**Crop spraying quadcopter, 10 litre class**

**Who needs it and why**
- Spraying contractors and farm dealers who treat small, wet or steep plots where a tractor cannot go. They own battery packs and spray tips already and do their own repairs.

**What it must do**
- Carry 10 kg (10 litres) of spray liquid.
- Fly 12 minutes per battery, starting with a full tank.
- Spray a strip at least 3 m wide from 1 m above the crop.
- Empty a full tank in 7 minutes or less.

**Limits**
- Take-off mass under 25 kg, the limit of the small-drone class.
- With propellers off, go flat into a trailer 1.7 m across.
- Stand on stubble, full, with 60 mm free under the lowest point.
- Take a level landing at 1 m/s with a full tank, undamaged.

**Must fit**
- 12-cell pack: 44.4 V, 16 Ah, 154 x 193 x 66 mm, 4 kg.
- Flat fan spray tips with the standard 15 mm flange.

**Conditions and service**
- Works in its own spray mist; rinsed with low-pressure water daily; wetted parts meet common crop chemicals.
- One person can cut power to every motor from outside, without removing anything.
- A motor or its electronics can be changed at the field edge with hand tools.

**Volume and cost**
- 200 a year.
- Build cost aim: 2,500 dollars without battery.

**Who makes it**
- A light-engineering firm with general sheet-metal, machining, fabrication, printing and assembly shops. Outside suppliers cover plastics and rubber moulding, castings, extrusions, composites, textiles, finishing and electronics.

# The design

**What the brief fixes**

I allow 12 kg dry with battery, so take-off is 22 kg, or 216 N: 54 N a rotor in hover. I size each motor mount for 108 N. The pack holds 44.4 x 16 = 710 Wh. Twelve minutes on 90% of it allows 3,200 W.

**Rotors and span**

1. *Rotor size.* I take 660 mm propellers. At equal efficiency, hover power rises as diameter falls: 500 mm rotors would need 3,200 x 660/500 = 4,220 W, and 640 Wh would last 9 minutes.

2. *Motor circle.* The cover stands higher than the rotors and at their height reaches about 195 mm out along an arm, so blades on motors nearer than 195 + 330 = 525 mm would strike it. At 700 mm the tips clear it by about 175 mm, and neighbouring rotors by 990 - 660 = 330 mm. Plugged arm ends span 1,520 mm, which enters the trailer without folding. Folding arms would add four hinges exactly where bending is greatest, so the arms are fixed.

3. *Drive.* Direct-drive outrunners need no gearbox in the mist. Hover takes about 1.8 N m against 2 N m rated. At 25 kg it would take 1.8 x 25/22 = 2.05 N m, which misses the rating, so the stronger motors named below are needed. Peak is 3.2 N m, or 3.2/0.071 = 45 A, on an 80 A controller. I buy varnished stators and magnet rings and turn the base and bell. Two sealed 12 x 24 x 6 bearings carry each rotor. The propeller is screwed to the bell, so the shaft carries lift but no drive torque.

**A frame that carries four arms**

4. *Arm.* Lift bends the root's outer face with 108 N x 0.505 m = 55 N m. A 30 x 27 mm carbon tube (section modulus 912 mm³) sees 60 MPa there. It weighs 137 g; aluminium of the same size would weigh 240 g.

5. *Root.* Each tube lies between a saddle and a cap with three clamps over 85 mm, so the clamp couple is 55/0.085 = 650 N. Both halves are cut from one extruded profile. The cap's middle screws are its own, so the arm stays clamped with the top plate off.

6. *Plates.* Two 2.5 mm 6061 plates, 41.5 mm between mid-planes, turn 55 N m into 1.3 kN in their own plane. A moulded carbon shell loses on cost: every 10,000 dollars of tooling adds 50 dollars a craft over one year's 200. Laser-cut plates need none.

**Ten litres close to the ground**

7. *Tank shape.* A 10 litre ball is 267 mm across. Slung under the frame with its outlet and 60 mm free, it would lift the arms to about 390 mm. A shallow belly tank, 364 x 444 mm in plan, keeps them at 260 mm with shorter legs. The liquid stays centred under the battery.

8. *Tank process.* HDPE is rotation-moulded: the tool is simpler than a blow mould, which suits 200 a year. The process gives no accurate thread or seal seat, so neck ring and drain spigot are turned HDPE, spin-welded on. Four bent hangers hold the rim between rubber cushions.

**Legs that spring**

9. *Leg.* Each is a 30 x 4 mm strip of 7075-T6, splayed 25 degrees. A skid frame would need tubes, bends and joints; one strip is both leg and spring. I estimate 9 N/mm at each foot, still to be tested. At 1 m/s the energy balance, 11 J + 216x = 18,000x², gives 31 mm of travel and 280 N a leg, about 5 g. The bending at the bracket's edge is 280 N x 0.117 m = 33 N m, or 410 MPa on 80 mm³, against a yield of 503 MPa.

10. *Knee.* It is rolled to 32 mm inside radius, which stretches the outer fibre 4/68 = 5.9%. An 8 mm radius would stretch it 20%, beyond what this alloy bears.

11. *Leg clamps.* They stand 40 mm apart. The foot force, 0.13 m outboard, puts 280 x 0.13/0.04 + 140 = about 1.05 kN on the outer one.

**An even strip of spray**

12. *Three tips.* They hang under three motors. Flying along the unsprayed arm, they pass 700 mm apart across the strip; a fourth would double the dose in the middle. From 1 m, 110-degree fans cover 1.4 + 2 tan 55° = 4.3 m in still air.

13. *Flow.* Three tips at 0.57 L/min pass 1.7 L/min at 2.76 bar. The pump gives 3.5 L/min open and relieves at 4 bar.

14. *Hoses.* Liquid runs from sump through three-way cock, strainer and pump to two tees. From there unbroken 8 mm hoses enter the arms, so no wet joint lies between the plates. The suction hose hangs low on its way to the cock and clears the tank's floor by about 5 mm.

**Power, mist and heat**

15. *Supply.* Hover draws 3,200/44.4 = 72 A, full thrust 4 x 45 = 180 A; the fuse is 200 A. The battery plug stands outside the cover, and pulling it stops everything.

16. *Protection.* Motor and pump controllers are potted and the distributor board is varnished once soldered, with its plugs and terminals masked. A fan blows through the bays and out under the hem. At an estimated 20 m³/h and 95 W, the air warms by about 14 K.

17. *Cover.* Coated cloth, notched for the arms and held by hem cords, avoids a large rigid moulding and its tool.

**How the pieces are made**

- Plates, tray, deck, hangers and panel: laser-cut aluminium, bent where needed, in single thicknesses.
- Ring clamps, leg caps, motor mounts, leg and nozzle brackets: milled 6061.
- Motor parts, sleeves, neck ring and outlet: turned.
- Pump guard: printed nylon, without a tool.
- Feet: moulded rubber.
- Bought: tubes, propellers, motor kits, bearings, pump, strainer, cock, nozzles, electronics, hoses, screws.

**Assembly and service**

1. Fit saddles, distributor, controllers and service panel to the bottom plate; bolt down the battery lugs.
2. Hang tank and strainer.
3. Draw the phase leads through the bare tubes and clamp these; thread the hoses while both ends are open.
4. Build motors, legs and nozzles aside, then clamp them to the tubes; dowels align motors and legs.
5. Close the top plate; add pump and modules from above.
6. Connect the liquid line; fit tray and battery.
7. Fit propellers and cover. The battery plug goes in last.

With battery and tray off, controller plugs are reached through windows in the top plate. Motor leads part outside the tube's grommet.

**Check against the brief**

- 10 litres: to be tested on the first tanks. With 8 mm less depth the tank would hold 9.5; over 0.11 m² those 8 mm add 0.88, so it holds 9.5 + 0.88 = 10.4. Filled on level ground, the ribs in its roof, 3 and 4 mm deep, may keep back 0.3 litre of air, which leaves 10.1. Uneven walls or sloping ground can use up the rest, and then the craft has to be rocked as it fills. A line hot-stamped on each tank's rim, at the level of 10 kg of water, must mark 10 litres; it isn't drawn yet. The frame is sized for 10 kg.
- 12 minutes: to be tested; 710 Wh at 3,200 W lasts 13.3 minutes to empty. At 25 kg, the most that the changes named here may bring it to, it is 3,200 x (25/22)^1.5 = 3,880 W and 11.0 minutes, or 9.9 on 90% of the pack, if nothing is sprayed. By the same rule it falls to 1,800 W at 15 kg, with the tank empty, and averages 2,800 W on the way. With the tank sprayed out in the 7 minutes allowed, the twelve take about (2,800 x 7 + 1,800 x 5)/60 = 477 Wh.
- 3 m strip: to be tested in rotor wash; 4.3 m by geometry.
- Emptying in 7 minutes: to be tested, since the pump's flow is known only without back pressure; at 2.76 bar on the tips it takes 10/1.7 = 5.9.
- Under 25 kg: 22 kg by allowance. The pieces may add up to 13.6 kg dry, so 23.6 kg; to be weighed. All the changes named here must together add less than the 1.4 kg left.
- 1.7 m trailer: met, 1.52 m.
- 60 mm free: 74 mm unloaded, about 68 mm standing full, under the outlet, which is the lowest point; the sag is to be tested.
- 1 m/s landing: to be tested. I expect a lasting bend above about 1.2 m/s, or sooner on one leg. At 25 kg the same sums give 306 N a leg and about 450 MPa against 503, on an estimated stiffness; if a leg stays bent at 1 m/s, the strip must be made wider.
- Pack and tips: met, tray and nozzles are built round them. The 154 mm wide pack lies on a 170 mm tray, with 193 mm between the padded lips, and the 15 mm flanges sit in 15.2 mm caps.
- Mist, rinsing, chemicals: to be tested, the polyurethane hoses first. The fan draws in outside air, mist included, and the battery terminals inside are bare: an intake filter and terminal caps must be added.
- Power cut from outside: met with the rotors stopped, one plug; missed while they turn. Disarm by radio first: if that fails, the plug lies between the blades. A contactor in the battery lead, opened by its own hand transmitter, must cut all motors from a distance; what keeps it shut in flight has to be worked out. The model below still lacks this and the other changes named here, and can't be released without them.
- Field repair: to be tested.
- 2,500 dollars: not costed; a priced parts list has to settle it before release. Laser-cut plates, the rotation-moulded tank, the cloth cover and bought units serve it.

Full thrust may be only 1.6 to 1.85 times take-off weight, which I don't accept: the trade asks about 2, to hold the craft in gusts. With these propellers, lifting twice 25 kg would draw 72 x (50/22)^1.5 = 247 A, and the 200 A fuse sits in packs that the buyers already own. Larger propellers, about 660 x 247/200 = 815 mm, must be worked out, with slower, stronger motors, and mounts and arms to suit 2 x 25 x 9.81/4 = 123 N each; neighbours would still clear each other by 990 - 815 = 175 mm.

Trade-offs I accept: the pump sits above the liquid and must be primed. Every battery change means unclipping the cover.

design.py (build123d, millimetres) builds the pieces and their assembly, and ends with product, the parts list, where each made piece names the folder of its shop programs. Its other words: bodies: what moves as one, the first standing still; joins: how the copies of a body hold; joints: a tree, each at 0 in the pose drawn; holds_by: the pair that keeps a setting, or hand, or load; cables: drawn only; order: each copy with the way it comes from, and how far; show: about six seconds of the product at work; carries: the load of its use; yearly: how many are made in a year; spec: the ratings, loads, sizes and flows of such a product; drives: what moves each axis; tools: tool points with their payload; balances: it walks, flies, swims or balances. Part 1 of 4:

FILE: design.py
"""Crop spraying quadcopter, 10 litre class: four direct-drive rotors, a belly tank and three nozzles."""
import functools
import math

from build123d import *


BASE = (Align.CENTER, Align.CENTER, Align.MIN)
HANG = (Align.CENTER, Align.CENTER, Align.MAX)
CLEAR = {3: 3.4, 4: 4.5, 6: 6.4}  # clearance holes for M3, M4 and M6
PITCH = {3: 0.5, 4: 0.7, 6: 1}

# Arms. Heights named _Z count from the arm axis, places named _R from the craft's centre.
ARM_HEIGHT = 260
MOTOR_R = 700
TUBE_D, TUBE_BORE = 30, 27
TUBE_FROM_R, TUBE_TO_R = 95, 757
PLUG_HEAD, PLUG_SPIGOT, PLUG_PLAY, PLUG_BORE = 3, 12, 0.15, 22
GROMMET_AT, GROMMET_HOLE, GROMMET_BORE, GROMMET_LIP = 18.5, 17, 14.5, 1.2
BAND_FROM_R, BAND_LENGTH, BAND_T = 470, 170, 0.4

# Split clamps: each half stops short of the axis, so that its screws squeeze the tube.
CLAMP_Z, CLAMP_GAP = 19.5, 0.4
RING_W, RING_T, RING_BOLT = 44, 6, 18.5
ROOT_W, ROOT_T, ROOT_BOLT, ROOT_RAIL, ROOT_CORNER = 48, 10, 19.5, 3.5, 5.5
ROOT_R = (105, 190)
ROOT_MID_R, ROOT_SPAN = sum(ROOT_R) / 2, ROOT_R[1] - ROOT_R[0]
CAP_SCREW_ROOM = 9  # the top plate clears the heads of the caps' own screws
ENTRY_R, ENTRY_ANGLE, ENTRY_NOTCH, ENTRY_NOTCH_R = 180, 60, (15, 7), 167.5  # a hose enters its arm from the side and meets the axis here
# Dowels clock the tube in its root, and the motor and the leg on the tube
PIN_D, PIN_LENGTH, PIN_GRIP, PIN_PLAY = 3, 8, 0.02, 0.04
MOUNT_PIN_LENGTH, MOUNT_PIN_AT = 12, -15
LEG_PIN, LEG_PIN_R, LEG_PIN_Z = (4, 10), 266, -22.5
MOTOR_RING = 32
LEG_RING_R = (255, 295)
LEG_CAP_R, LEG_CAP_EAR, LEG_CAP_BLEND = 20, 15, 4

# Motor mount and the plate under it
MOUNT_L, MOUNT_T, MOUNT_BORE, MOUNT_WAIST = 74, 5, 21, 5
CLAMP_PLATE_T, HOSE_SLOT_AT = 2.5, -15
LEAD_AT, LEAD_SLOT, LEAD_BUSH_T = 20.5, (15, 7), 0.7  # way of the phase leads; a bullet passes it beside two leads

# Outrunner, 36 teeth and 42 magnets, 135 rpm/V; heights from the base's underside
MOTOR_Z = CLAMP_Z + MOUNT_T
MOTOR_D, MOTOR_H = 87, 38.5
FLANGE_D, FLANGE_T, BOSS_D, BOSS_H, MOTOR_PCD = 69, 3, 51, 7, 40
BASE_VENT_D, BASE_VENT_PCD = 6, 59
BEARING_BORE, BEARING_D, BEARING_W = 12, 24, 6  # 6901-2RS, sealed against spray and greased for life
BEARING_GRIP, BEARING_PLAY, BEARING_FLOAT = 0.005, 0.02, 0.1  # k5 on the shaft; the outer rings slide in, find their place and are bonded there
BEARING_STACK, POST_H, SHOULDER_BORE, SLEEVE_PLAY = 28, 29.5, 21.5, 0.1
STATOR_D, STATOR_BORE, STATOR_H, STATOR_AT, TEETH = 80, 32, 18, 8, 36
AIR_GAP, MAGNETS, CAN_BORE, CAN_AT, CAN_H = 0.3, 42, 84.4, 4, 25.5
GLUE_GAP = 0.06
BELL_T, BELL_BORE, BELL_SPIGOT, BELL_HUB_D, BELL_HUB_H, BELL_NOSE_D = 3, 81, 2.5, 30, 8, 15.5
BELL_H = MOTOR_H - BEARING_STACK
SPOKES, SPOKE_W, WINDOW_R = 6, 7, (18, 38)
VENT_CUTTER, VENT_H, VENT_AT, VENT_DEPTH = 25, 4, 2.5, 6
SEAT_D, SEAT_GRIP, SHAFT_HEAD_D, SHAFT_HEAD_H, SHAFT_TAP = 13, 0.04, 16, 2, 8
SHAFT_SHORT, RETAINER_D, RETAINER_T = 0.5, 15.5, 2  # the shaft ends short, so that the retainer clamps the stack
SHAFT_SLEEVE_D, COLLAR_D, COLLAR_T = 15, 20.4, 3

# Propeller 26 x 8.5 inch: (radius, chord, thickness, lead of the mid-chord, rise)
PROP_D, PROP_PITCH, PROP_HUB_D, PROP_HUB_H, PROP_PILOT, PROP_PCD = 660, 216, 42, 7, 10, 23
BLADE = [(13, 29, 5.6, 0, 0), (30, 30, 5.6, 0, 0), (46, 36, 5.5, 0, 0.5), (68, 52, 6, -2, 0), (95, 62, 6.5, -4, -1), (140, 60, 5.5, -4, 0.5),
         (190, 52, 4.5, -3, 2.5), (240, 42, 3.4, -2, 4.5), (285, 32, 2.4, -2, 6.5), (315, 22, 1.7, -4, 8), (PROP_D / 2, 8, 1, -8, 8.5)]
BLADE_FLAT_R, BLADE_TWIST_R = 40, 90
PROP_PLATE_D, PROP_PLATE_T = 32, 2
PROP_ANGLES = (61, 126, 10, 94)

# Legs
LEG_W, LEG_T, LEG_SPLAY, LEG_CORNER = 30, 4, 25, 6
LEG_BEND = 8 * LEG_T  # a rolled knee, wide enough for spring-hard 7075
LEG_TOP_R, LEG_TOE_R, LEG_BOLTS = 275, 425, (7, 21)
BRACKET_SIDE = [(250, -27.5), (279, -46), (291, -46), (302, -27.5)]
BRACKET_PAD_Z, BRACKET_FLANGE, BRACKET_W, BRACKET_TAP = -15.2, 7, 33.6, 9.5
FOOT_L, FOOT_W, FOOT_SOLE, FOOT_TOE, FOOT_HEEL, FOOT_GRIP = 50, 37, 4.5, 5, 22, 0.25
PIP_D, PIP_H, PIP_FROM_TOE = 6, 0.9, 9  # snaps the foot into a hole of the leg

# Centre frame
PLATE_T = 2.5
TOP_Z, BOTTOM_Z = CLAMP_Z + PLATE_T, -CLAMP_Z - PLATE_T
PLATE_SHOULDER, WIDE_SHOULDER = [(198, 32), (160, 40), (151, 62), (104, 74)], [(198, 32), (166, 106), (90, 106)]
PLATE_TONGUE = (198, 30)
BOTTOM_CORNERS = [[(178, 42), (170, 95), (134, 182), (104, 202), (32, 213)], [(-166, 128)], [(-160, -95), (-95, -158), (-32, -198)], [(95, -160), (160, -95)]]
PLUG_WINDOW, PLUG_WINDOW_R = (50, 40), 75
BOARD_OPENING, BAY_WINDOW, BAY_WINDOW_R, ARM_WINDOW = 110, (32, 56), 96, (60, 30)
SPACER_D, SPACER_H = 8, 10
TRAY_W, TRAY_L, TRAY_T, TRAY_BEND = 170, 190, 2, 2
LIP_W, LIP_H, LIP_CORNER, LIP_PAD = 110, 20, 5, (100, 16)
TRAY_POSTS = [(x, y) for x in (-70, 70) for y in (-84, -28, 28, 84)]
PAD_W, PAD_L, PAD_T = 120, 180, 4
BATTERY = (154, 193, 66)
BATTERY_Z = TOP_Z + SPACER_H + TRAY_T + PAD_T
STRAP_W, STRAP_T, STRAP_Y = 25, 1.2, 62.5

# Electrics
BOARD_W, BOARD_T, BOARD_HOLES, BOARD_POST, BOARD_CORNER = 104, 2, 45, 4, 7
BOARD_Z = -CLAMP_Z + BOARD_POST + BOARD_T
XT60, XT60_R, XT60_PITCH, XT60_PINS_R, XT60_HOLE = (30, 16, 8.4), 52, 7.2, 40, 2.7
TERMINAL, TERMINAL_R, TERMINAL_AT = (13, 13, 10), 41, (-25, 25)
TERMINAL_PINS, TERMINAL_PITCH, TERMINAL_HOLE = 5, 2.54, 1.5
LUG_W, LUG_T, LUG_D, LUG_BARREL, WAVE_WASHER = 12, 1.5, 8.5, (9, 23), (12, 6.4, 0.5)
LOGIC_SOCKET, FAN_SOCKET, HEADER = (17, -45), (-28, 45), (8, 6, 9)  # places on the board
PUMP_SOCKET, PUMP_HEADER, PUMP_HEADER_SEAT, PUMP_PITCH, PUMP_PIN_HOLE = (45, 17), (7, 8, 15), 6, 3.96, 1.7
EAR_W, EAR_T = 10, 2  # every unit is screwed down by two ears, from above
ESC, ESC_R, ESC_BOLT, ESC_FAN = (35, 84, 15), 135.5, (10, 47), (30, 7)
SIGNAL_AT, SIGNAL_Z, KEY_HOLE = (88, -14), 26, 13
SIGNAL_PLUG, SIGNAL_SEAT, SIGNAL_OFF, PLUG_GRIP = (7, 7, 4), 3, 12, 0.04
LEAD_PITCH, LEAD_OFF, LEAD_TURN_R, BULLET, BULLET_R = 4.3, 8.7, 66, (5, 22), (697, 672, 697)
DECK_Z, DECK_T, DAMPER_AT, DAMPER_HOLE = 11.5, 1.5, 46, 6
PILOT, PILOT_BOLT, PILOT_OPENING = (46, 46, 16), 27, 66
GPS_AT, GPS_BOLT, GPS_STAND, GPS_D = (0, -147.5), 31, 10, 54
RECEIVER_AT, RECEIVER = (0, 148), (28, 44, 12)
DRIVER_AT, DRIVER, MODULE_BOLT, DRIVER_SOCKET = (146, -14), (44, 28, 10), 27, -6
INLET, INLET_BOLT, INLET_PITCH, INLET_BACK, INLET_FLANGE, INLET_DEPTH, INLET_GRIP = (12, 24), 12, 8, 19, 5, 10, 24

# Service panel in the far left bay: it carries the intake fan, and the battery socket that is reached from outside
PANEL_R, PANEL_T, PANEL_BEND, PANEL_FOOT = 216, 2, 2, 42
PANEL_FROM, PANEL_STEP, PANEL_TO, PANEL_HIGH, PANEL_LOW = -75, -21, 22, 57, 42
PANEL_BOLTS = [(-36, -67), (-36, 14)]
FAN, FAN_BORE, FAN_BOLTS, FAN_AT, GRILLE = (50, 28), 47, 40, -48, (5, 7)
FAN_Z, INLET_Z, PACK_LEAD_Z, PACK_OUTLET = 12, 3, 46, (38, 60)

# Tank: the outline of its rim, and its side as (half width, height, corner radius)
TANK_A, TANK_B, TANK_FULL, TANK_WALL = 182, 222, 0.82, 2.5  # the depth holds 10.4 litres
HANGER_W, HANGER_T, HANGER_TOP, HANGER_HOOK, HANGER_GAP, HANGER_BEND = 30, 3, 28, 12, 2, 3
HANGER_BOLTS, HANGER_AT, HANGER_SEAT, CLINCH_HOLE = [(-20, -7), (-20, 7)], 55, (-2, 20), 4.2
CUSHION, CUSHION_AT, CUSHION_SQUEEZE = (6, 24, 5), -8.5, 0.6
TANK_TOP_Z = BOTTOM_Z - CUSHION[2] + CUSHION_SQUEEZE
RIM_H = 18
TANK_SIDE = [(12, -148, 0), (122, -121, 70), (160, -84, 60), (167, TANK_TOP_Z - RIM_H, 4), (TANK_A, TANK_TOP_Z - RIM_H, 6), (TANK_A, TANK_TOP_Z, 6), (TANK_A - 14, TANK_TOP_Z, 0)]
TANK_RIB_R, TANK_RIB_ROUND, TANK_RIB_DEPTH = 95, 20, 4
SUMP_D, SUMP_TOP_Z, SUMP_Z, SPIGOT_D, SPIGOT_H, DRAIN_D = 54, -132, -153, 16, 13, 8
NECK_D, NECK_BORE, NECK_HOLE, NECK_L, NECK_R, NECK_Z, NECK_TILT, NECK_WAY = 56, 45, 50, 90, 241, -13, 45, 225
CAP_D, CAP_H, CAP_TOP, CAP_EDGE, CAP_VENT = 66, 19, 3, 1.5, 4
CAP_FLUTES, CAP_FLUTE_D, CAP_FLUTE_DEPTH, CAP_FLUTE_H = 16, 8, 0.8, 13  # finger grip
NECK_PITCH, NECK_THREAD, NECK_RELIEF, NECK_RING_H = 2, 11.5, 3.15, 17
CAP_GROOVE_D, CAP_GROOVE_W, CAP_GASKET_D = 57, 4.15, 56.8  # the gasket snaps in behind the thread
GASKET_T, SQUEEZE = 2, 0.3
MOUTH_H, MOUTH_EASE = 3, 0.3  # a plain mouth leads the thread on
SPIGOT_FLANGE, SUMP_HOLE, WELD_PLAY = 2, 12, 0.1  # both mouths are spin-welded on
OUTLET_D, OUTLET_H, OUTLET_EDGE, OUTLET_BORE, OUTLET_WELL, OUTLET_WAY = 22, 32, 2, 7, 28, 80
OUTLET_PORT, OUTLET_FLAT, OUTLET_FLAT_FROM, OUTLET_TAP, STUD_D = 23, 8, 14.5, 7, 10
# The outlet swivels on its spigot: an O-ring seals it, and a fork clip keeps it on
SWIVEL_PLAY, SWIVEL_GAP, SWIVEL_MOUTH = 0.1, 0.5, 5
O_RING, O_RING_AT, O_RING_GROOVE = (13.5, 1.5), 9, (13.6, 2)
FORK_WIRE, FORK_AT, FORK_GROOVE, FORK_GRIP, FORK_LEG = 1.5, 3.5, (14.4, 1.6), 0.05, 9
FORK_TOE_IN = 2.5  # degrees by which each leg of the free clip leans inward

# Strainer, pump and hoses
STRAINER_X, STRAINER_Z, STRAINER_OFF, STRAINER_TILT, STRAINER_BOLTS = 117, -58, 22, 22, (0, -18)
STRAINER_IN, STRAINER_OUT, STRAINER_PORT, STRAINER_SPLIT, STRAINER_END, BOWL_THREAD = -20, 6, 34, -36, -98, 38
STRAINER_ANGLE, STRAINER_T = (35, 40, 65), 3
PUMP_AT, PUMP_FOOT, PUMP_FEET = (122, 83), (78, 38), (64, 22)
PUMP_AXIS, PUMP_IN, PUMP_OUT, BUSH_LIP, PUMP_FOOT_T = 25, (39, 24, 16), (33, 42, 16), 1.5, 3
RELIEF_AT, RELIEF_D, RELIEF_SEAT = (0, 44, 35), 10, 8
GUARD_R, GUARD_T, GUARD_L, GUARD_AT, GUARD_BOLT, GUARD_VENT = 21, 2, 37, -39.5, 29, 3
BUSH_HOLE, BUSH_BORE, BUSH_D, PUMP_WASHER = 7.5, 5.5, 10, (9, 3.2, 0.8)
PUMP_Z, PUMP_SLEEVE_H = TOP_Z + BUSH_LIP, PUMP_FOOT_T + 2 * BUSH_LIP
MAIN_HOSE, BRANCH_HOSE, HOSE_BEND, SOCKET = (10, 7), (8, 5), 25, 11
HOSE_Z, TEE_LEG = 2, 21
ELBOW_AT, RISER_X = (234, -62), 186
# Every joint of the spray line lies outside the frame; the hoses rise unbroken between the tank's rim and the hem.
TEE_X, TEE_Z, TEE_Y, RISE_X, NEAR_RISE = 237, -49, (52, -86), 190, (177, -133)
HOSE_CLIP_T, HOSE_CLIP_W, HOSE_CLIP_SHANK, HOSE_CLIP_BARB = 1.5, 6, 4, (4.9, 2.5)
COCK_D, COCK_L, COCK_PLUG, COCK_PORT, COCK_HANDLE = 24, 22, 16, 26, (38, 7, 8)  # behind the tank
COCK_LEAD, COCK_DROP, COCK_ROLL = 35, 55, 30

# Nozzles
NOZZLE_ARMS = (0, 1, 3)
NOZZLE_IN_Z, NOZZLE_IN_ANGLE, NOZZLE_IN_L, VALVE_Z, NOZZLE_END_Z = -46, 60, 23, -52, -86
NOZZLE_FACE, NOZZLE_BOLTS_Z, NOZZLE_TOP_BOLTS, NOZZLE_BRACKET_T, NOZZLE_TAIL = 12, (-51, -63), (17, 24), 10, 6
NOZZLE_THREAD, VALVE_THREAD, VALVE_SEAT, TIP_FLANGE = 18, 20, 20, 15

# Cover: rings of (height, left, right, half depth, fullness), and folds of (from angle, from height, to angle, to height, width, depth)
COVER_T, HEM_Z, CORD_D = 0.8, -25, 3
CLIP, CLIP_GRIP, CLIP_AT = (20, 7, 6), 5, -11  # joins the hem's cords beside each arm, clear of the leg
NOTCH_D, NOTCH_Z, NOTCH_FROM_R, NOTCH_REACH = 48, -8, 190, 55
COVER_RINGS = [(HEM_Z, 203, 207, 238, 2.5), (-12, 202, 209, 239, 2.5), (1, 202, 211, 239, 2.5), (14, 202, 211, 238, 2.5), (27, 203, 209, 235, 2.5),
               (38, 204, 200, 227, 2.5), (48, 202, 190, 217, 2.6), (57, 193, 181, 206, 2.7), (66, 174, 173, 192, 2.9), (75, 149, 164, 176, 3.1),
               (84, 124, 152, 159, 3.4), (91, 105, 136, 142, 3.8), (97, 94, 116, 126, 4.4), (102, 88, 98, 114, 5.5), (105, 82, 87, 105, 6), (BATTERY_Z + BATTERY[2] + STRAP_T + COVER_T, 72, 73, 92, 6)]
COVER_FOLDS = [(304, 110, 322, 48, 3.5, 17), (318, 100, 334, 36, 4, -11), (334, 104, 352, 34, 3.5, 12), (298, 74, 316, 0, 4.5, -10), (274, 22, 300, 70, 5, 10),
               (282, 2, 308, 36, 6, -7), (331, 48, 336, -22, 3.5, 8), (346, 44, 344, -22, 3.5, -5), (256, 95, 262, 20, 4.5, -8), (180, 58, 180, 18, 7, 30),
               (54, 110, 44, 45, 4, 11), (126, 110, 138, 45, 3.5, 14), (76, 88, 84, 25, 4.5, -8), (234, 110, 244, 60, 4, 10)]
COVER_DENT_R, COVER_DENT_FLARE, COVER_POINTS = 189, 0.055, 120
TENT_DEEP, TENT_FALL = 168, 4.8  # on the near side the cloth is drawn over the satellite receiver
COVER_FLAT_R, COVER_FAN_D, COVER_PORT_D = 223, 48, 30  # it lies flat on the service panel, with holes for fan, plug and pack lead


def sin(degrees):
    return math.sin(math.radians(degrees))


def cos(degrees):
    return math.cos(math.radians(degrees))


def turned(outline, mode=Mode.ADD):
    """Adds or takes away the solid that an outline of (radius, z) sweeps about Z."""
    with BuildSketch(Plane.XZ) as section:
        Polygon(*outline, align=None)
    revolve(section.sketch, Axis.Z, mode=mode)


def rod(start, way, d, length, mode=Mode.ADD):
    """Adds or takes away a cylinder that starts at a point and runs one way."""
    with Locations(Plane(origin=start, z_dir=way)):
        Cylinder(d / 2, length, align=BASE, mode=mode)


def push_fit(start, way, length, hose):
    """Bores a push-fit socket and its passage into a leg that runs one way from start."""
    rod(start, way, hose[1], length, Mode.SUBTRACT)
    rod(Vector(start) + Vector(way) * (length - SOCKET), way, hose[0], SOCKET, Mode.SUBTRACT)


def oval(angle, a, b, fullness):
    """The radius of a rounded outline with half axes a and b."""
    return (abs(cos(angle) / a) ** fullness + abs(sin(angle) / b) ** fullness) ** (-1 / fullness)


def tank_quarter(a, b, fullness, z=0, i=1, j=1):
    """A quarter of the tank's outline; a fullness of 0.55 gives an ellipse."""
    return Edge.make_bezier((i * a, 0, z), (i * a, j * b * fullness, z), (i * a * fullness, j * b, z), (0, j * b, z))


def rim_place(i, j, x=None, y=None):
    """A place on one quarter of the tank's rim, so far from an arm, with its X axis pointing outward."""
    quarter = tank_quarter(TANK_A, TANK_B, TANK_FULL, 0, i, j)
    point = Vector(quarter.intersect(Plane.YZ.offset(i * x) if x else Plane.ZX.offset(j * y))[0])
    along = quarter.tangent_at(point) * (i * j)
    return Location(point, (0, 0, math.degrees(math.atan2(-along.X, along.Y))))


QUARTERS = [Rot(0, 0, 90 * k) for k in range(4)]  # right, far, left, near
BAYS = [Rot(0, 0, 90 * k - 45) for k in range(4)]  # each holds the controller of one arm
HANGERS = [rim_place(1, -1, y=HANGER_AT), rim_place(-1, 1, x=HANGER_AT), rim_place(-1, 1, y=HANGER_AT), rim_place(1, -1, x=HANGER_AT)]
ON_BOARD, SERVICE = BAYS[0], BAYS[2]
PANEL = SERVICE * Pos(PANEL_R, 0, -CLAMP_Z)
OUTWARD = Location(Plane(origin=(0, 0, 0), x_dir=(0, 0, -1), z_dir=(1, 0, 0)))
INTAKE, BATTERY_INLET = (SERVICE * Pos(PANEL_R - PANEL_T, across, z) * OUTWARD for across, z in ((FAN_AT, FAN_Z), (0, INLET_Z)))  # on the panel's inner face
STRAINER_HANGER = rim_place(1, 1, x=STRAINER_X)
STRAINER_ON_WEB = Pos(HANGER_GAP + STRAINER_T + STRAINER_OFF, 0, STRAINER_Z) * Rot(STRAINER_TILT, 0, 0)
STRAINER = STRAINER_HANGER * STRAINER_ON_WEB
NECK = Rot(0, 0, NECK_WAY) * Pos(NECK_R, 0, NECK_Z) * Rot(0, NECK_TILT, 0)
NECK_END = NECK * Pos(0, 0, -NECK_RING_H)
OUTLET = Rot(0, 0, OUTLET_WAY) * Pos(0, 0, SUMP_Z - SWIVEL_GAP)
COCK_CORNER = (STRAINER * Pos(0, STRAINER_PORT + COCK_LEAD, STRAINER_IN)).position
COCK = Pos(COCK_CORNER) * Rot(0, 0, OUTLET_WAY) * Rot(COCK_ROLL, 0, 0) * Pos(0, 0, -COCK_DROP)  # X runs out through the handle, Z to the strainer
LEG_FACE = Pos(LEG_TOP_R, 0, -CLAMP_Z) * Rot(0, 90 - LEG_SPLAY, 0)  # X runs down the leg's outer face, Z into the bracket

ROOT_HOLES = [q * Pos(r, side * ROOT_BOLT) for q in QUARTERS for r in ROOT_R for side in (-1, 1)]
CAP_HOLES = [q * Pos(ROOT_MID_R, side * ROOT_BOLT) for q in QUARTERS for side in (-1, 1)]
HANGER_HOLES = [h * Pos(*at) for h in HANGERS for at in HANGER_BOLTS]
STRAINER_HOLES = [STRAINER_HANGER * Pos(*at) for at in HANGER_BOLTS]
PANEL_HOLES = [SERVICE * Pos(PANEL_R, 0) * Pos(*at) for at in PANEL_BOLTS]
FAN_HOLES = [q * Pos(FAN_BOLTS / 2, FAN_BOLTS / 2) for q in QUARTERS]
TERMINALS = [SERVICE * Pos(TERMINAL_R, across) for across in TERMINAL_AT]
ESC_EARS = [Pos(ESC_BOLT[0], side * ESC_BOLT[1]) for side in (-1, 1)]
ESC_HOLES = [b * Pos(ESC_R, 0) * ear for b in BAYS for ear in ESC_EARS]
BOARD_POSTS = [b * Pos(BOARD_HOLES, BOARD_HOLES) for b in BAYS]
DAMPERS = [q * Pos(DAMPER_AT, 0) for q in QUARTERS]
PILOT_EARS, DRIVER_EARS, INLET_EARS, GUARD_EARS = ([Pos(side * bolt, 0) for side in (-1, 1)] for bolt in (PILOT_BOLT, MODULE_BOLT, INLET_BOLT, GUARD_BOLT))
GPS_EARS, RECEIVER_EARS = ([Pos(0, side * bolt) for side in (-1, 1)] for bolt in (GPS_BOLT, MODULE_BOLT))
PUMP_HOLES = [Pos(i * PUMP_FEET[0] / 2, j * PUMP_FEET[1] / 2) for i in (-1, 1) for j in (-1, 1)]
GUARD_PLACE = (PUMP_AT[0], PUMP_AT[1] + GUARD_AT)
MODULE_HOLES = [Pos(*at) * ear for at, ears in ((GPS_AT, GPS_EARS), (RECEIVER_AT, RECEIVER_EARS), (DRIVER_AT, DRIVER_EARS), (GUARD_PLACE, GUARD_EARS)) for ear in ears]
TOP_NUTS = [*MODULE_HOLES, *(Pos(*PUMP_AT) * h for h in PUMP_HOLES)]
SIGNAL_SOCKETS = [QUARTERS[k] * Pos(PILOT[0] / 2, off) for k, off in [*((k, SIGNAL_OFF) for k in range(4)), (0, -SIGNAL_OFF), (3, -SIGNAL_OFF), (1, 0), (3, 0)]]
MOUNT_HOLES = [Pos(i * MOTOR_RING, j * RING_BOLT) for i in (-1, 1) for j in (-1, 1)]
MOTOR_HOLES = [Rot(0, 0, 45) * q * Pos(MOTOR_PCD / 2, 0) for q in QUARTERS]
PROP_HOLES = [Rot(0, 0, 45) * q * Pos(PROP_PCD / 2, 0) for q in QUARTERS]


def entry(k, side, back):
    """A point of the line along which a hose enters the side of an arm, so far back from the arm's axis."""
    return (QUARTERS[k] * Pos(ENTRY_R - back * cos(ENTRY_ANGLE), side * back * sin(ENTRY_ANGLE), HOSE_Z)).position


def on_run(run, share):
    """A place on the bottom plate under a straight run of hose, with its X axis along it."""
    a, b = (Vector(point) for point in run)
    return Location(Plane(origin=a + (b - a) * share - Vector(0, 0, HOSE_Z), x_dir=b - a, z_dir=(0, 0, 1)))


ENTRY_SIDES = (-1, -1, 1)  # of the arms that carry nozzles
ENTRY_HOLE_R = round(ENTRY_R - (TUBE_D + TUBE_BORE) / 4 / math.tan(math.radians(ENTRY_ANGLE)))
FAR_RUN, NEAR_RUN = [(RISE_X, TEE_Y[0], HOSE_Z), (94, 148, HOSE_Z)], [(*NEAR_RISE, HOSE_Z), entry(3, 1, 64)]
HOSE_CLIPS = [on_run(FAR_RUN, 0.5), on_run(NEAR_RUN, 0.7)]


# ---------------------------------------------------------------- centre frame

def make_bottom_plate():
    """Each hanger hooks over a flat of its edge; it also spreads the heat of the four motor controllers"""
    right, far, left, near = ([(h * Pos(HANGER_SEAT[0], side * HANGER_SEAT[1])).position for side in (-1, 1)] for h in HANGERS)
    tongue = lambda q: [(q * Pos(PLATE_TONGUE[0], side * PLATE_TONGUE[1])).position for side in (-1, 1)]
    with BuildPart() as plate:
        with BuildSketch() as outline:
            Polygon(*right, *tongue(QUARTERS[0]), *BOTTOM_CORNERS[0], *far, *BOTTOM_CORNERS[1], *left, *tongue(QUARTERS[2]), *BOTTOM_CORNERS[2], *near, *BOTTOM_CORNERS[3], align=None)
            fillet(outline.vertices(), 8)
            Circle(BOARD_OPENING / 2, mode=Mode.SUBTRACT)
            with Locations(*[b * Pos(BAY_WINDOW_R, 0) for b in BAYS]):
                RectangleRounded(*BAY_WINDOW, 10, mode=Mode.SUBTRACT)
            with Locations(*[q * Pos(ROOT_MID_R, 0) for q in QUARTERS]):
                SlotOverall(*ARM_WINDOW, mode=Mode.SUBTRACT)
            with Locations(*ROOT_HOLES):
                Circle(CLEAR[4] / 2, mode=Mode.SUBTRACT)
            with Locations(*STRAINER_HOLES, *BOARD_POSTS):
                Circle(CLEAR[3] / 2, mode=Mode.SUBTRACT)
            with Locations(*ESC_HOLES, *HANGER_HOLES, *PANEL_HOLES, *HOSE_CLIPS):
                Circle(CLINCH_HOLE / 2, mode=Mode.SUBTRACT)
        extrude(amount=PLATE_T)
    return plate.part


def make_top_plate():
    """A cross with a window over each power plug, so that a controller is changed from above; a wide shoulder carries the pump"""
    back = [corner[::-1] for corner in reversed(PLATE_SHOULDER)]
    with BuildPart() as plate:
        with BuildSketch() as outline:
            Polygon(*[(q * Pos(*corner)).position for k, q in enumerate(QUARTERS) for corner in (PLATE_SHOULDER + back if k else WIDE_SHOULDER + back[1:])], align=None)
            fillet(outline.vertices(), 8)
            RectangleRounded(PILOT_OPENING, PILOT_OPENING, 18, mode=Mode.SUBTRACT)
            with Locations(*[b * Pos(PLUG_WINDOW_R, 0) for b in BAYS]):
                RectangleRounded(*PLUG_WINDOW, 12, mode=Mode.SUBTRACT)
            with Locations(ESC_HOLES[2]):  # a key reaches the controller's screw under the wide shoulder
                Circle(KEY_HOLE / 2, mode=Mode.SUBTRACT)
            with Locations(*CAP_HOLES):
                Circle(CAP_SCREW_ROOM / 2, mode=Mode.SUBTRACT)
            with Locations(*ROOT_HOLES):
                Circle(CLEAR[4] / 2, mode=Mode.SUBTRACT)
            with Locations(*TRAY_POSTS):
                Circle(CLEAR[3] / 2, mode=Mode.SUBTRACT)
            with Locations(*TOP_NUTS):
                Circle(CLINCH_HOLE / 2, mode=Mode.SUBTRACT)
            with Locations(*DAMPERS):
                Circle(DAMPER_HOLE / 2, mode=Mode.SUBTRACT)
        extrude(amount=PLATE_T)
    return plate.part


def clamp_side(width):
    with BuildSketch() as side:
        with Locations((0, CLAMP_GAP)):
            Rectangle(width, CLAMP_Z - CLAMP_GAP, align=(Align.CENTER, Align.MIN))
        fillet(side.vertices(), 1)
        Circle(TUBE_D / 2, mode=Mode.SUBTRACT)
        chamfer(side.vertices().filter_by(lambda v: abs(v.X) < TUBE_D / 2), 0.5)
    return side.sketch


def root_windows():
    with BuildSketch(Plane.XZ) as windows:
        with GridLocations(0, ROOT_SPAN / 2, 1, 2):
            RectangleRounded(ROOT_W - 2 * ROOT_RAIL, ROOT_SPAN / 2 - ROOT_T, ROOT_CORNER)
    return windows.sketch


ROOT_BORES = [Pos(i * ROOT_BOLT, CLAMP_Z, j * ROOT_SPAN / 2) for i in (-1, 1) for j in (-1, 0, 1)]
PIN_SEAT = Pos(0, CLAMP_Z, -ROOT_SPAN / 2)


def root_half(hole):
    """Adds half an arm's root round the Z axis: three clamps, and the rails that make one beam of both plates, notched for the hose."""
    extrude(clamp_side(ROOT_W), amount=(ROOT_SPAN + ROOT_T) / 2, both=True)
    extrude(root_windows(), amount=CLAMP_Z, both=True, mode=Mode.SUBTRACT)
    with Locations((0, CLAMP_GAP, ENTRY_NOTCH_R - ROOT_MID_R)):
        Box(ROOT_W, ENTRY_NOTCH[1], ENTRY_NOTCH[0], align=(Align.CENTER, Align.MIN, Align.CENTER), mode=Mode.SUBTRACT)
    for bore in ROOT_BORES:
        rod(bore.position, (0, -1, 0), hole, CLAMP_Z, Mode.SUBTRACT)


def make_root_saddle():
    with BuildPart() as saddle:
        root_half(4)
        rod(PIN_SEAT.position, (0, -1, 0), PIN_D - PIN_GRIP, CLAMP_Z, Mode.SUBTRACT)
    return saddle.part


def make_root_cap():
    with BuildPart() as cap:
        root_half(CLEAR[4])
    return cap.part


def make_ring_clamp():
    """Half a clamp round the Z axis; its screws run along Y."""
    with BuildPart() as clamp:
        extrude(clamp_side(RING_W), amount=RING_T / 2, both=True)
        for x in (-RING_BOLT, RING_BOLT):
            rod((x, 0, 0), (0, 1, 0), CLEAR[3], CLAMP_Z, Mode.SUBTRACT)
    return clamp.part


def make_spacer():
    with BuildPart() as spacer:
        Cylinder(SPACER_D / 2, SPACER_H, align=BASE)
        Hole(1.5)
    return spacer.part


LIP_Y = BATTERY[1] / 2 + PAD_T  # the lips' inner faces


def tray_floor():
    with BuildSketch() as floor:
        RectangleRounded(TRAY_W, TRAY_L, 10)
        Rectangle(LIP_W, 2 * (LIP_Y - TRAY_BEND))
        with GridLocations(BATTERY[0] + 2, 2 * STRAP_Y, 2, 2):
            SlotOverall(STRAP_W + 6, 6, rotation=90, mode=Mode.SUBTRACT)
        with GridLocations(56, 60, 2, 3):
            RectangleRounded(42, 44, 8, mode=Mode.SUBTRACT)
        with Locations(*TRAY_POSTS):
            Circle(CLEAR[3] / 2, mode=Mode.SUBTRACT)
    return floor.sketch


def make_battery_tray():
    """The straps hold the pack down and across, a padded lip at each end holds it along"""
    knee, rise = LIP_Y - TRAY_BEND, TRAY_T + TRAY_BEND
    with BuildPart() as tray:
        extrude(tray_floor(), amount=TRAY_T)
        with BuildSketch(Plane.XZ.offset(knee)):
            Rectangle(LIP_W, TRAY_T, align=(Align.CENTER, Align.MIN))
        bend = revolve(axis=Axis((0, -knee, rise), (-1, 0, 0)), revolution_arc=90)
        with BuildSketch(Plane.XZ.offset(LIP_Y)) as side:
            with Locations((0, rise)):
                Rectangle(LIP_W, LIP_H - TRAY_BEND, align=(Align.CENTER, Align.MIN))
            fillet(side.vertices().group_by(Axis.Y)[-1], LIP_CORNER)
        lip = extrude(amount=TRAY_T)
        mirror([bend, lip], about=Plane.XZ)
    return tray.part


def make_battery_pad():
    with BuildPart() as pad:
        with BuildSketch():
            RectangleRounded(PAD_W, PAD_L, 8)
        extrude(amount=PAD_T)
    return pad.part


def make_lip_pad():
    with BuildPart() as pad:
        with BuildSketch():
            RectangleRounded(*LIP_PAD, 3)
        extrude(amount=PAD_T)
    return pad.part


def make_battery():
    with BuildPart() as pack:
        Box(*BATTERY, align=BASE)
        fillet(pack.edges(), 7)
    return pack.part


def make_battery_strap():
    """Runs round the pack and under the tray."""
    height = BATTERY[2] + PAD_T + TRAY_T
    with BuildPart() as strap:
        with BuildSketch(Plane.XZ) as loop:
            Rectangle(BATTERY[0], height, align=(Align.CENTER, Align.MIN))
            fillet(loop.vertices().group_by(Axis.Y)[-1], 7)
            inside = loop.face()
            offset(amount=STRAP_T)
            add(inside, mode=Mode.SUBTRACT)
        extrude(amount=STRAP_W / 2, both=True)
    return strap.part


# ---------------------------------------------------------------- arms

def make_arm_tube():
    """Roll-wrapped carbon tube along X from its inner end."""
    with BuildPart() as tube:
        rod((0, 0, 0), (1, 0, 0), TUBE_D, TUBE_TO_R - TUBE_FROM_R)
        rod((0, 0, 0), (1, 0, 0), TUBE_BORE, TUBE_TO_R - TUBE_FROM_R, Mode.SUBTRACT)
        for r, side, d in ((ROOT_R[0], -1, PIN_D), (LEG_PIN_R, -1, LEG_PIN[0]), (MOTOR_R + MOUNT_PIN_AT, 1, PIN_D)):  # reamed in one jig
            rod((r - TUBE_FROM_R, 0, 0), (0, 0, side), d + PIN_PLAY, TUBE_D, Mode.SUBTRACT)
        rod((ENTRY_HOLE_R - TUBE_FROM_R, -TUBE_D / 2, 0), (0, 1, 0), GROMMET_HOLE, TUBE_D, Mode.SUBTRACT)  # the hose enters from either side
        for side in (-1, 1):  # leads leave upward, the hose downward
            rod((MOTOR_R - TUBE_FROM_R + side * GROMMET_AT, 0, 0), (0, 0, side), GROMMET_HOLE, TUBE_D, Mode.SUBTRACT)
    return tube.part


PLUG_R = (TUBE_BORE - PLUG_PLAY) / 2
PLUG_OUTSIDE = [(PLUG_R - 0.6, -PLUG_SPIGOT), (PLUG_R, 1.5 - PLUG_SPIGOT), (PLUG_R, 0), (TUBE_D / 2, 0), (TUBE_D / 2, PLUG_HEAD - 1), (TUBE_D / 2 - 1, PLUG_HEAD)]


def make_tube_plug():
    with BuildPart() as plug:
        turned([(0, -PLUG_SPIGOT), *PLUG_OUTSIDE, (0, PLUG_HEAD)])
        Cylinder(PLUG_BORE / 2, PLUG_SPIGOT, align=HANG, mode=Mode.SUBTRACT)
    return plug.part


def make_grommet():
    """Open grommet, as it lies curved in the tube's wall."""
    with BuildPart() as grommet:
        with BuildSketch(Plane.YZ):
            Circle(TUBE_D / 2 + GROMMET_LIP)
            Circle(TUBE_D / 2, mode=Mode.SUBTRACT)
            Circle(TUBE_BORE / 2)
            Circle(TUBE_BORE / 2 - GROMMET_LIP, mode=Mode.SUBTRACT)
        extrude(amount=TUBE_D, both=True)
        Cylinder(GROMMET_HOLE / 2 + GROMMET_LIP, TUBE_D, align=BASE, mode=Mode.INTERSECT)
        with BuildPart():
            Cylinder(GROMMET_HOLE / 2, TUBE_D, align=BASE)
            Cylinder(TUBE_D / 2 + GROMMET_LIP / 2, TUBE_D, rotation=(0, 90, 0), mode=Mode.INTERSECT)
            Cylinder(TUBE_BORE / 2 - GROMMET_LIP / 2, TUBE_D, rotation=(0, 90, 0), mode=Mode.SUBTRACT)
        Cylinder(GROMMET_BORE / 2, TUBE_D, align=BASE, mode=Mode.SUBTRACT)
    return grommet.part


def make_tube_bush():
    """Keeps the leads off the tube's inner edge"""
    bore, seat = TUBE_BORE / 2 - GROMMET_LIP, TUBE_BORE / 2 + 0.15
    with BuildPart() as bush:
        turned([(bore, -1.5), (TUBE_D / 2, -1.5), (TUBE_D / 2, 0), (seat, 0), (seat, 5.5), (seat - 0.5, 6), (bore, 6)])
    return bush.part


def make_marker_sleeve():
    with BuildPart() as sleeve:
        rod((0, 0, 0), (1, 0, 0), TUBE_D + 2 * BAND_T, BAND_LENGTH)
        rod((0, 0, 0), (1, 0, 0), TUBE_D, BAND_LENGTH, Mode.SUBTRACT)
    return sleeve.part


def lead_slot():
    with BuildSketch() as slot:
        with Locations((LEAD_AT, 0)):
            SlotOverall(*LEAD_SLOT, rotation=90)
    return slot.sketch


def make_lead_bush():
    """Lines the leads' way through mount and motor base"""
    with BuildPart() as bush:
        extrude(lead_slot(), amount=MOUNT_T + BOSS_H)
        extrude(offset(lead_slot(), 1, mode=Mode.PRIVATE), amount=-1)
        extrude(offset(lead_slot(), -LEAD_BUSH_T, mode=Mode.PRIVATE), amount=MOUNT_T + BOSS_H, both=True, mode=Mode.SUBTRACT)
    return bush.part


def make_motor_mount():
    with BuildPart() as mount:
        with BuildSketch():
            RectangleRounded(MOUNT_L, RING_W + 2, MOUNT_WAIST)
            Circle(MOUNT_BORE / 2, mode=Mode.SUBTRACT)
            add(lead_slot(), mode=Mode.SUBTRACT)
            with Locations((-26, 0)):
                RectangleRounded(12, 17, 4, mode=Mode.SUBTRACT)
        extrude(amount=MOUNT_T)
        with Locations(*MOTOR_HOLES):
            Hole(CLEAR[4] / 2)
        with Locations(*MOUNT_HOLES):
            Hole(1.5)
        with Locations((MOUNT_PIN_AT, 0)):
            Hole((PIN_D - PIN_GRIP) / 2)
    return mount.part


def make_clamp_plate():
    with BuildPart() as plate:
        with BuildSketch():
            RectangleRounded(MOUNT_L, RING_W + 2, MOUNT_WAIST)
            with Locations((HOSE_SLOT_AT, 0)):
                SlotOverall(16, 12, mode=Mode.SUBTRACT)
            with Locations(*MOUNT_HOLES, *[(x, 0) for x in NOZZLE_TOP_BOLTS]):
                Circle(CLEAR[3] / 2, mode=Mode.SUBTRACT)
        extrude(amount=CLAMP_PLATE_T)
    return plate.part


# ---------------------------------------------------------------- motors and propellers

BASE_OUTSIDE = [(FLANGE_D / 2, 0), (FLANGE_D / 2, FLANGE_T), (BOSS_D / 2, FLANGE_T), (BOSS_D / 2, BOSS_H), (STATOR_BORE / 2 + 1, BOSS_H), (STATOR_BORE / 2 + 1, STATOR_AT),
                ((STATOR_BORE - GLUE_GAP) / 2, STATOR_AT), ((STATOR_BORE - GLUE_GAP) / 2, POST_H - 0.5), ((STATOR_BORE - GLUE_GAP) / 2 - 0.5, POST_H)]
BASE_INSIDE = [(SHOULDER_BORE / 2, POST_H), (SHOULDER_BORE / 2, BEARING_STACK), ((BEARING_D + BEARING_PLAY) / 2, BEARING_STACK), ((BEARING_D + BEARING_PLAY) / 2, 0.5), (BEARING_D / 2 + 0.5, 0)]
BASE_VENTS = [Rot(0, 0, 45 * k + 22.5) * Pos(BASE_VENT_PCD / 2, 0) for k in range(8)]
SHAFT_OUTSIDE = [(BEARING_BORE / 2 - 0.5, SHAFT_SHORT), ((BEARING_BORE + BEARING_GRIP) / 2, SHAFT_SHORT + 0.5), ((BEARING_BORE + BEARING_GRIP) / 2, BEARING_STACK + 0.5),
                 ((SEAT_D + SEAT_GRIP) / 2, BEARING_STACK + 1.5),
                 ((SEAT_D + SEAT_GRIP) / 2, MOTOR_H - SHAFT_HEAD_H), (SHAFT_HEAD_D / 2 - 0.2, MOTOR_H - SHAFT_HEAD_H), (SHAFT_HEAD_D / 2 - 0.2, MOTOR_H - 0.2),
                 (PROP_PILOT / 2 - 0.03, MOTOR_H - 0.2), (PROP_PILOT / 2 - 0.03, MOTOR_H + PROP_HUB_H - 1), (PROP_PILOT / 2 - 0.53, MOTOR_H + PROP_HUB_H - 0.5)]
BELL_RIM = CAN_AT + CAN_H - BEARING_STACK  # where the magnet ring stops on the bell
BELL_OUTSIDE = [((CAN_BORE - GLUE_GAP) / 2 - 0.3, BELL_RIM - BELL_SPIGOT), ((CAN_BORE - GLUE_GAP) / 2, BELL_RIM - BELL_SPIGOT + 0.3), ((CAN_BORE - GLUE_GAP) / 2, BELL_RIM),
                (MOTOR_D / 2, BELL_RIM), (MOTOR_D / 2, BELL_H - 0.8), (MOTOR_D / 2 - 0.8, BELL_H)]
VENT_CENTRES = [Rot(0, 0, 360 * (k + 0.5) / SPOKES) * Pos(MOTOR_D / 2 + VENT_CUTTER / 2 - VENT_DEPTH, 0) for k in range(SPOKES)]


def make_motor_base():
    """Both bearings and both sleeves go in from below; the mount closes the bore."""
    with BuildPart() as base:
        turned(BASE_OUTSIDE + BASE_INSIDE)
        with Locations(*MOTOR_HOLES):
            Hole(2)
        with Locations(*BASE_VENTS):
            Hole(BASE_VENT_D / 2)
        extrude(lead_slot(), amount=BOSS_H, mode=Mode.SUBTRACT)
    return base.part


def make_bearing_sleeve():
    """Shorter than the shaft sleeve, so that the retainer's clamp never loads the balls"""
    with BuildPart() as sleeve:
        Cylinder((BEARING_D - SLEEVE_PLAY) / 2, SLEEVE_H - BEARING_FLOAT, align=BASE)
        chamfer(sleeve.edges().filter_by(GeomType.CIRCLE), 0.3)
        Hole(MOUNT_BORE / 2)
    return sleeve.part


SLEEVE_H, SHAFT_SLEEVE_BORE = BEARING_STACK - 2 * BEARING_W, BEARING_BORE + SLEEVE_PLAY


def make_shaft_sleeve():
    """Carries the retainer's clamp past the balls; its collar centres it until the shaft comes"""
    with BuildPart() as sleeve:
        Cylinder(SHAFT_SLEEVE_D / 2, SLEEVE_H, align=BASE)
        with Locations((0, 0, SLEEVE_H / 2)):
            Cylinder(COLLAR_D / 2, COLLAR_T)
        Hole(SHAFT_SLEEVE_BORE / 2)
    return sleeve.part


def make_ring(outside, bore, height):
    """A plain ring: bearing rings, sleeves, gaskets and washers."""
    with BuildPart() as ring:
        Cylinder(outside / 2, height, align=BASE)
        Hole(bore / 2)
    return ring.part


def make_stator_core():
    with BuildPart() as core:
        with BuildSketch():
            Circle(28.5)
            Circle(25, mode=Mode.SUBTRACT)
            Circle(18.5)
            with PolarLocations(22, 6, start_angle=30):
                Rectangle(9, 4)
            with PolarLocations(33.5, TEETH):
                Rectangle(11, 2.4)
            with PolarLocations(STATOR_D / 2 - 0.7, TEETH):
                Rectangle(1.2, 5.4)
            Circle(STATOR_BORE / 2, mode=Mode.SUBTRACT)
        extrude(amount=STATOR_H)
    return core.part

def make_stator_winding():
    """A coil on each tooth, the connecting ring under them, and the block where the leads leave."""
    with BuildPart() as winding:
        with Locations((0, 0, STATOR_H / 2)), PolarLocations(33.6, TEETH):
            Box(8.4, 4.8, STATOR_H + 5)
            Box(8.4, 2.4, STATOR_H, mode=Mode.SUBTRACT)
        with BuildSketch(Plane.XY.offset(-0.2)):
            Circle(30.5)
            Circle(27, mode=Mode.SUBTRACT)
        extrude(amount=-2)
        with Locations((LEAD_AT + 3.5, 0, -0.2)):
            Box(10, 12, 0.6, align=HANG)
        with Locations((LEAD_AT + 1, 0, -0.4)):
            Box(5, 12, 6, align=BASE)
    return winding.part


def make_magnet_ring():
    inner = STATOR_D / 2 + AIR_GAP
    with BuildPart() as ring:
        Cylinder(MOTOR_D / 2, CAN_H, align=BASE)
        Hole(CAN_BORE / 2)
        with Locations((0, 0, STATOR_AT - CAN_AT - 0.5)), PolarLocations(inner + 1, MAGNETS):
            Box(2, 5, STATOR_H + 1, align=BASE)
    return ring.part


def bell_windows():
    with BuildSketch(Plane.XY.offset(BELL_H - BELL_T)) as windows:
        Circle(WINDOW_R[1])
        Circle(WINDOW_R[0], mode=Mode.SUBTRACT)
        with PolarLocations(MOTOR_D / 4, SPOKES):
            Rectangle(MOTOR_D / 2, SPOKE_W, mode=Mode.SUBTRACT)
        fillet(windows.vertices(), 3.5)
    return windows.sketch


def make_motor_bell():
    """Its origin is where its nose bears on the upper bearing."""
    web, hub = BELL_H - BELL_T, BELL_H - BELL_HUB_H
    with BuildPart() as bell:
        turned([*BELL_OUTSIDE, (SHAFT_HEAD_D / 2, BELL_H), (SHAFT_HEAD_D / 2, BELL_H - SHAFT_HEAD_H), (SEAT_D / 2 + 0.4, BELL_H - SHAFT_HEAD_H), (SEAT_D / 2, BELL_H - SHAFT_HEAD_H - 0.4),
                (SEAT_D / 2, 0), (BELL_NOSE_D / 2, 0), (BELL_NOSE_D / 2, hub), (BELL_HUB_D / 2, hub), (BELL_HUB_D / 2, web), (BELL_BORE / 2, web), (BELL_BORE / 2, BELL_RIM - BELL_SPIGOT)])
        extrude(bell_windows(), amount=BELL_T, mode=Mode.SUBTRACT)
        with Locations((0, 0, VENT_AT)), Locations(*VENT_CENTRES):
            Cylinder(VENT_CUTTER / 2, VENT_H, align=BASE, mode=Mode.SUBTRACT)
        with Locations(*PROP_HOLES):
            Hole(1.5)
    return bell.part


def make_motor_shaft():
    """Its head takes the bell's lift, and its pilot centres the propeller."""
    with BuildPart() as shaft:
        turned([(0, SHAFT_OUTSIDE[0][1]), *SHAFT_OUTSIDE, (0, SHAFT_OUTSIDE[-1][1])])
        rod((0, 0, SHAFT_OUTSIDE[0][1]), (0, 0, 1), 4, SHAFT_TAP, Mode.SUBTRACT)
        rod((0, 0, SHAFT_OUTSIDE[0][1]), (0, 0, 1), 4 - PITCH[4], SHAFT_TAP + 2.5, Mode.SUBTRACT)
    return shaft.part


def make_shaft_retainer():
    """Clamps both inner rings, the shaft sleeve and the bell against the shaft's head"""
    with BuildPart() as retainer:
        Cylinder(RETAINER_D / 2, RETAINER_T, align=BASE)
        Hole(CLEAR[4] / 2)
    return retainer.part


def blade_section(radius, chord, thickness, lead, rise):
    """A cambered section, set to the pitch; toward the hub it flattens to clear the bell."""
    share = min(max((radius - BLADE_FLAT_R) / (BLADE_TWIST_R - BLADE_FLAT_R), 0), 1)
    twist = share * math.degrees(math.atan(PROP_PITCH / (2 * math.pi * radius)))
    points = []
    for angle in range(-160, 161, 20):
        along = cos(angle) * chord / 2
        high = sin(angle) * thickness / 2 * (1 - share * 0.1 + share * 0.45 * cos(angle)) + share * 0.03 * chord * sin(angle) ** 2
        points.append((radius, lead + along * cos(twist) - high * sin(twist), PROP_HUB_H / 2 + rise + along * sin(twist) + high * cos(twist)))
    return Wire([Edge.make_spline(points, parameters=list(range(len(points)))), Edge.make_line(points[-1], points[0])])


@functools.cache
def make_propeller_ccw():
    blade = Solid.make_loft([blade_section(*row) for row in BLADE])
    with BuildPart() as propeller:
        Cylinder(PROP_HUB_D / 2, PROP_HUB_H, align=BASE)
        add([blade, blade.rotate(Axis.Z, 180)])
        Hole(PROP_PILOT / 2, PROP_HUB_H)
        with Locations(*PROP_HOLES):
            Hole(1.6, PROP_HUB_H)
    return propeller.part


def make_propeller_cw():
    with BuildPart() as propeller:
        add(make_propeller_ccw())
        mirror(about=Plane.XZ, mode=Mode.REPLACE)
    return propeller.part


def make_propeller_plate():
    with BuildPart() as plate:
        Cylinder(PROP_PLATE_D / 2, PROP_PLATE_T, align=BASE)
        Hole(PROP_PILOT / 2)
        with Locations(*PROP_HOLES):
            Hole(CLEAR[3] / 2)
    return plate.part


# ---------------------------------------------------------------- legs

LEG_SOLE_Z = FOOT_SOLE - ARM_HEIGHT
LEG_SLANT = (-CLAMP_Z - LEG_SOLE_Z - LEG_T - LEG_BEND * (1 - sin(LEG_SPLAY))) / cos(LEG_SPLAY)  # the straight above the knee
LEG_KNEE_R = LEG_TOP_R + LEG_SLANT * sin(LEG_SPLAY) + LEG_BEND * cos(LEG_SPLAY)  # where the flat begins
LEG_TOE = LEG_TOE_R - LEG_KNEE_R
BRACKET_R = sum(LEG_RING_R) / 2
BRACKET_HOLES = [Pos(r - BRACKET_R, side * RING_BOLT) for r in LEG_RING_R for side in (-1, 1)]
BRACKET_FACE = Pos(-BRACKET_R, 0, CLAMP_Z) * LEG_FACE
LEG_PIN_SEAT, LEG_PIN_DEPTH = (LEG_PIN_R - BRACKET_R, 0, BRACKET_PAD_Z + CLAMP_Z), 13


def leg_cap_side():
    """Its ears are deep enough to bear the screws' full preload."""
    with BuildSketch() as side:
        Circle(LEG_CAP_R)
        Rectangle(RING_W, 2 * LEG_CAP_EAR)
        fillet(side.vertices().filter_by(lambda v: abs(v.X) < RING_BOLT), LEG_CAP_BLEND)
        with Locations((0, CLAMP_GAP)):
            Rectangle(RING_W, RING_W, align=(Align.CENTER, Align.MAX), mode=Mode.SUBTRACT)
        Circle(TUBE_D / 2, mode=Mode.SUBTRACT)
        chamfer(side.vertices().group_by(Axis.Y)[0].filter_by(lambda v: abs(v.X) < TUBE_D / 2), 0.5)
    return side.sketch


def make_leg_cap():
    with BuildPart() as cap:
        extrude(leg_cap_side(), amount=RING_T / 2, both=True)
        for x in (-RING_BOLT, RING_BOLT):
            rod((x, 0, 0), (0, 1, 0), CLEAR[3], CLAMP_Z, Mode.SUBTRACT)
    return cap.part


def bracket_side(top=0):
    """The wedge as seen across the arm, up to a height over the clamps' seats."""
    with BuildSketch(Plane.XZ) as side:
        corners = [(r - BRACKET_R, z + CLAMP_Z) for r, z in BRACKET_SIDE]
        Polygon((corners[0][0], top), *corners, (corners[-1][0], top), align=None)
        fillet(side.vertices().filter_by(lambda v: v.Y < -1), 2)
    return side.sketch


def bracket_pad():
    with BuildSketch() as pad:
        RectangleRounded(LEG_RING_R[1] - LEG_RING_R[0] - RING_T - 2, LEG_W, 3)
    return pad.sketch


def bracket_channel():
    with BuildSketch() as channel:
        with Locations((-0.1, 0)):
            RectangleRounded(RING_W, LEG_W + 0.3, LEG_CORNER - 0.5, align=(Align.MIN, Align.CENTER))
    return channel.sketch


def make_leg_bracket():
    """A wedge under two ring clamps; the leg lies in a slanted channel between its cheeks."""
    with BuildPart() as bracket:
        extrude(bracket_side(), amount=RING_W / 2, both=True)
        with GridLocations(0, BRACKET_W + RING_W, 1, 2), Locations((0, 0, -BRACKET_FLANGE)):
            Box(2 * RING_W, RING_W, RING_W, align=HANG, mode=Mode.SUBTRACT)
        extrude(bracket_pad(), amount=BRACKET_PAD_Z + CLAMP_Z)
        extrude(BRACKET_FACE * bracket_channel(), amount=-RING_W, mode=Mode.SUBTRACT)
        with Locations(*BRACKET_HOLES):
            Cylinder(1.5, BRACKET_FLANGE, align=HANG, mode=Mode.SUBTRACT)
        rod(LEG_PIN_SEAT, (0, 0, -1), LEG_PIN[0] - PIN_GRIP, LEG_PIN_DEPTH, Mode.SUBTRACT)
        with Locations(*[BRACKET_FACE * Pos(s, 0) for s in LEG_BOLTS]):
            Cylinder(2, BRACKET_TAP, align=BASE, mode=Mode.SUBTRACT)
            Cylinder(2 - PITCH[4] / 2, BRACKET_TAP + 1.2, align=BASE, mode=Mode.SUBTRACT)
    return bracket.part


def make_leg():
    """Its origin is under the knee, where the flat of the foot begins."""
    face = Plane(Pos(-LEG_KNEE_R, 0, -LEG_SOLE_Z) * LEG_FACE)
    with BuildPart() as leg:
        with BuildSketch() as toe:
            Rectangle(LEG_TOE, LEG_W, align=(Align.MIN, Align.CENTER))
            fillet(toe.vertices().group_by(Axis.X)[-1], LEG_CORNER)
            with Locations((LEG_TOE - PIP_FROM_TOE, 0)):
                Circle(PIP_D / 2, mode=Mode.SUBTRACT)
        extrude(amount=LEG_T)
        with BuildSketch(Plane.YZ):
            Rectangle(LEG_W, LEG_T, align=(Align.CENTER, Align.MIN))
        revolve(axis=Axis((0, 0, LEG_T + LEG_BEND), (0, 1, 0)), revolution_arc=90 - LEG_SPLAY)
        with BuildSketch(face) as shank:
            Rectangle(LEG_SLANT, LEG_W, align=(Align.MIN, Align.CENTER))
            fillet(shank.vertices().group_by(Axis.X)[0], LEG_CORNER)
            with Locations(*[(s, 0) for s in LEG_BOLTS]):
                Circle(CLEAR[4] / 2, mode=Mode.SUBTRACT)
        extrude(amount=-LEG_T)
    return leg.part


def foot_outside():
    with BuildPart() as foot:
        Box(FOOT_L, FOOT_W, LEG_T + 2 * FOOT_SOLE, align=(Align.MIN, Align.CENTER, Align.MIN))
        fillet(foot.edges().filter_by(Axis.Z).group_by(Axis.X)[-1], LEG_CORNER + 3)
        fillet(foot.edges().filter_by(lambda e: e.center().X > 0 and e.bounding_box().size.Z < 1), 3)
    return foot.part


def make_foot():
    """A rubber shoe, pushed on over the leg's toe; its heel is open for the knee."""
    with BuildPart() as foot:
        add(foot_outside())
        with BuildSketch(Plane.XY.offset(FOOT_SOLE + FOOT_GRIP)) as pocket:
            Rectangle(FOOT_L - FOOT_TOE, LEG_W - 2 * FOOT_GRIP, align=(Align.MIN, Align.CENTER))
            fillet(pocket.vertices().group_by(Axis.X)[-1], LEG_CORNER)
        extrude(amount=LEG_T - 2 * FOOT_GRIP, mode=Mode.SUBTRACT)
        with Locations((0, 0, FOOT_SOLE + FOOT_GRIP)):
            Box(FOOT_HEEL, LEG_W - 2 * FOOT_GRIP, FOOT_L, align=(Align.MIN, Align.CENTER, Align.MIN), mode=Mode.SUBTRACT)
        with Locations((FOOT_L - FOOT_TOE - PIP_FROM_TOE, 0, FOOT_SOLE + FOOT_GRIP)):
            Cone(PIP_D / 2 - 0.1, PIP_D / 2 - 0.1 - PIP_H, PIP_H, align=BASE)
    return foot.part


# ---------------------------------------------------------------- tank

def tank_ring(half, z):
    """The tank's outline at one height: round at the sump, fuller and deeper toward the rim."""
    share = min((half - TANK_SIDE[0][0]) / 85, 1)
    deep, fullness = half + (TANK_B - TANK_A) * share, 0.55 + (TANK_FULL - 0.55) * share
    return Wire([tank_quarter(half, deep, fullness, z, i, j) for i, j in ((1, 1), (-1, 1), (-1, -1), (1, -1))])
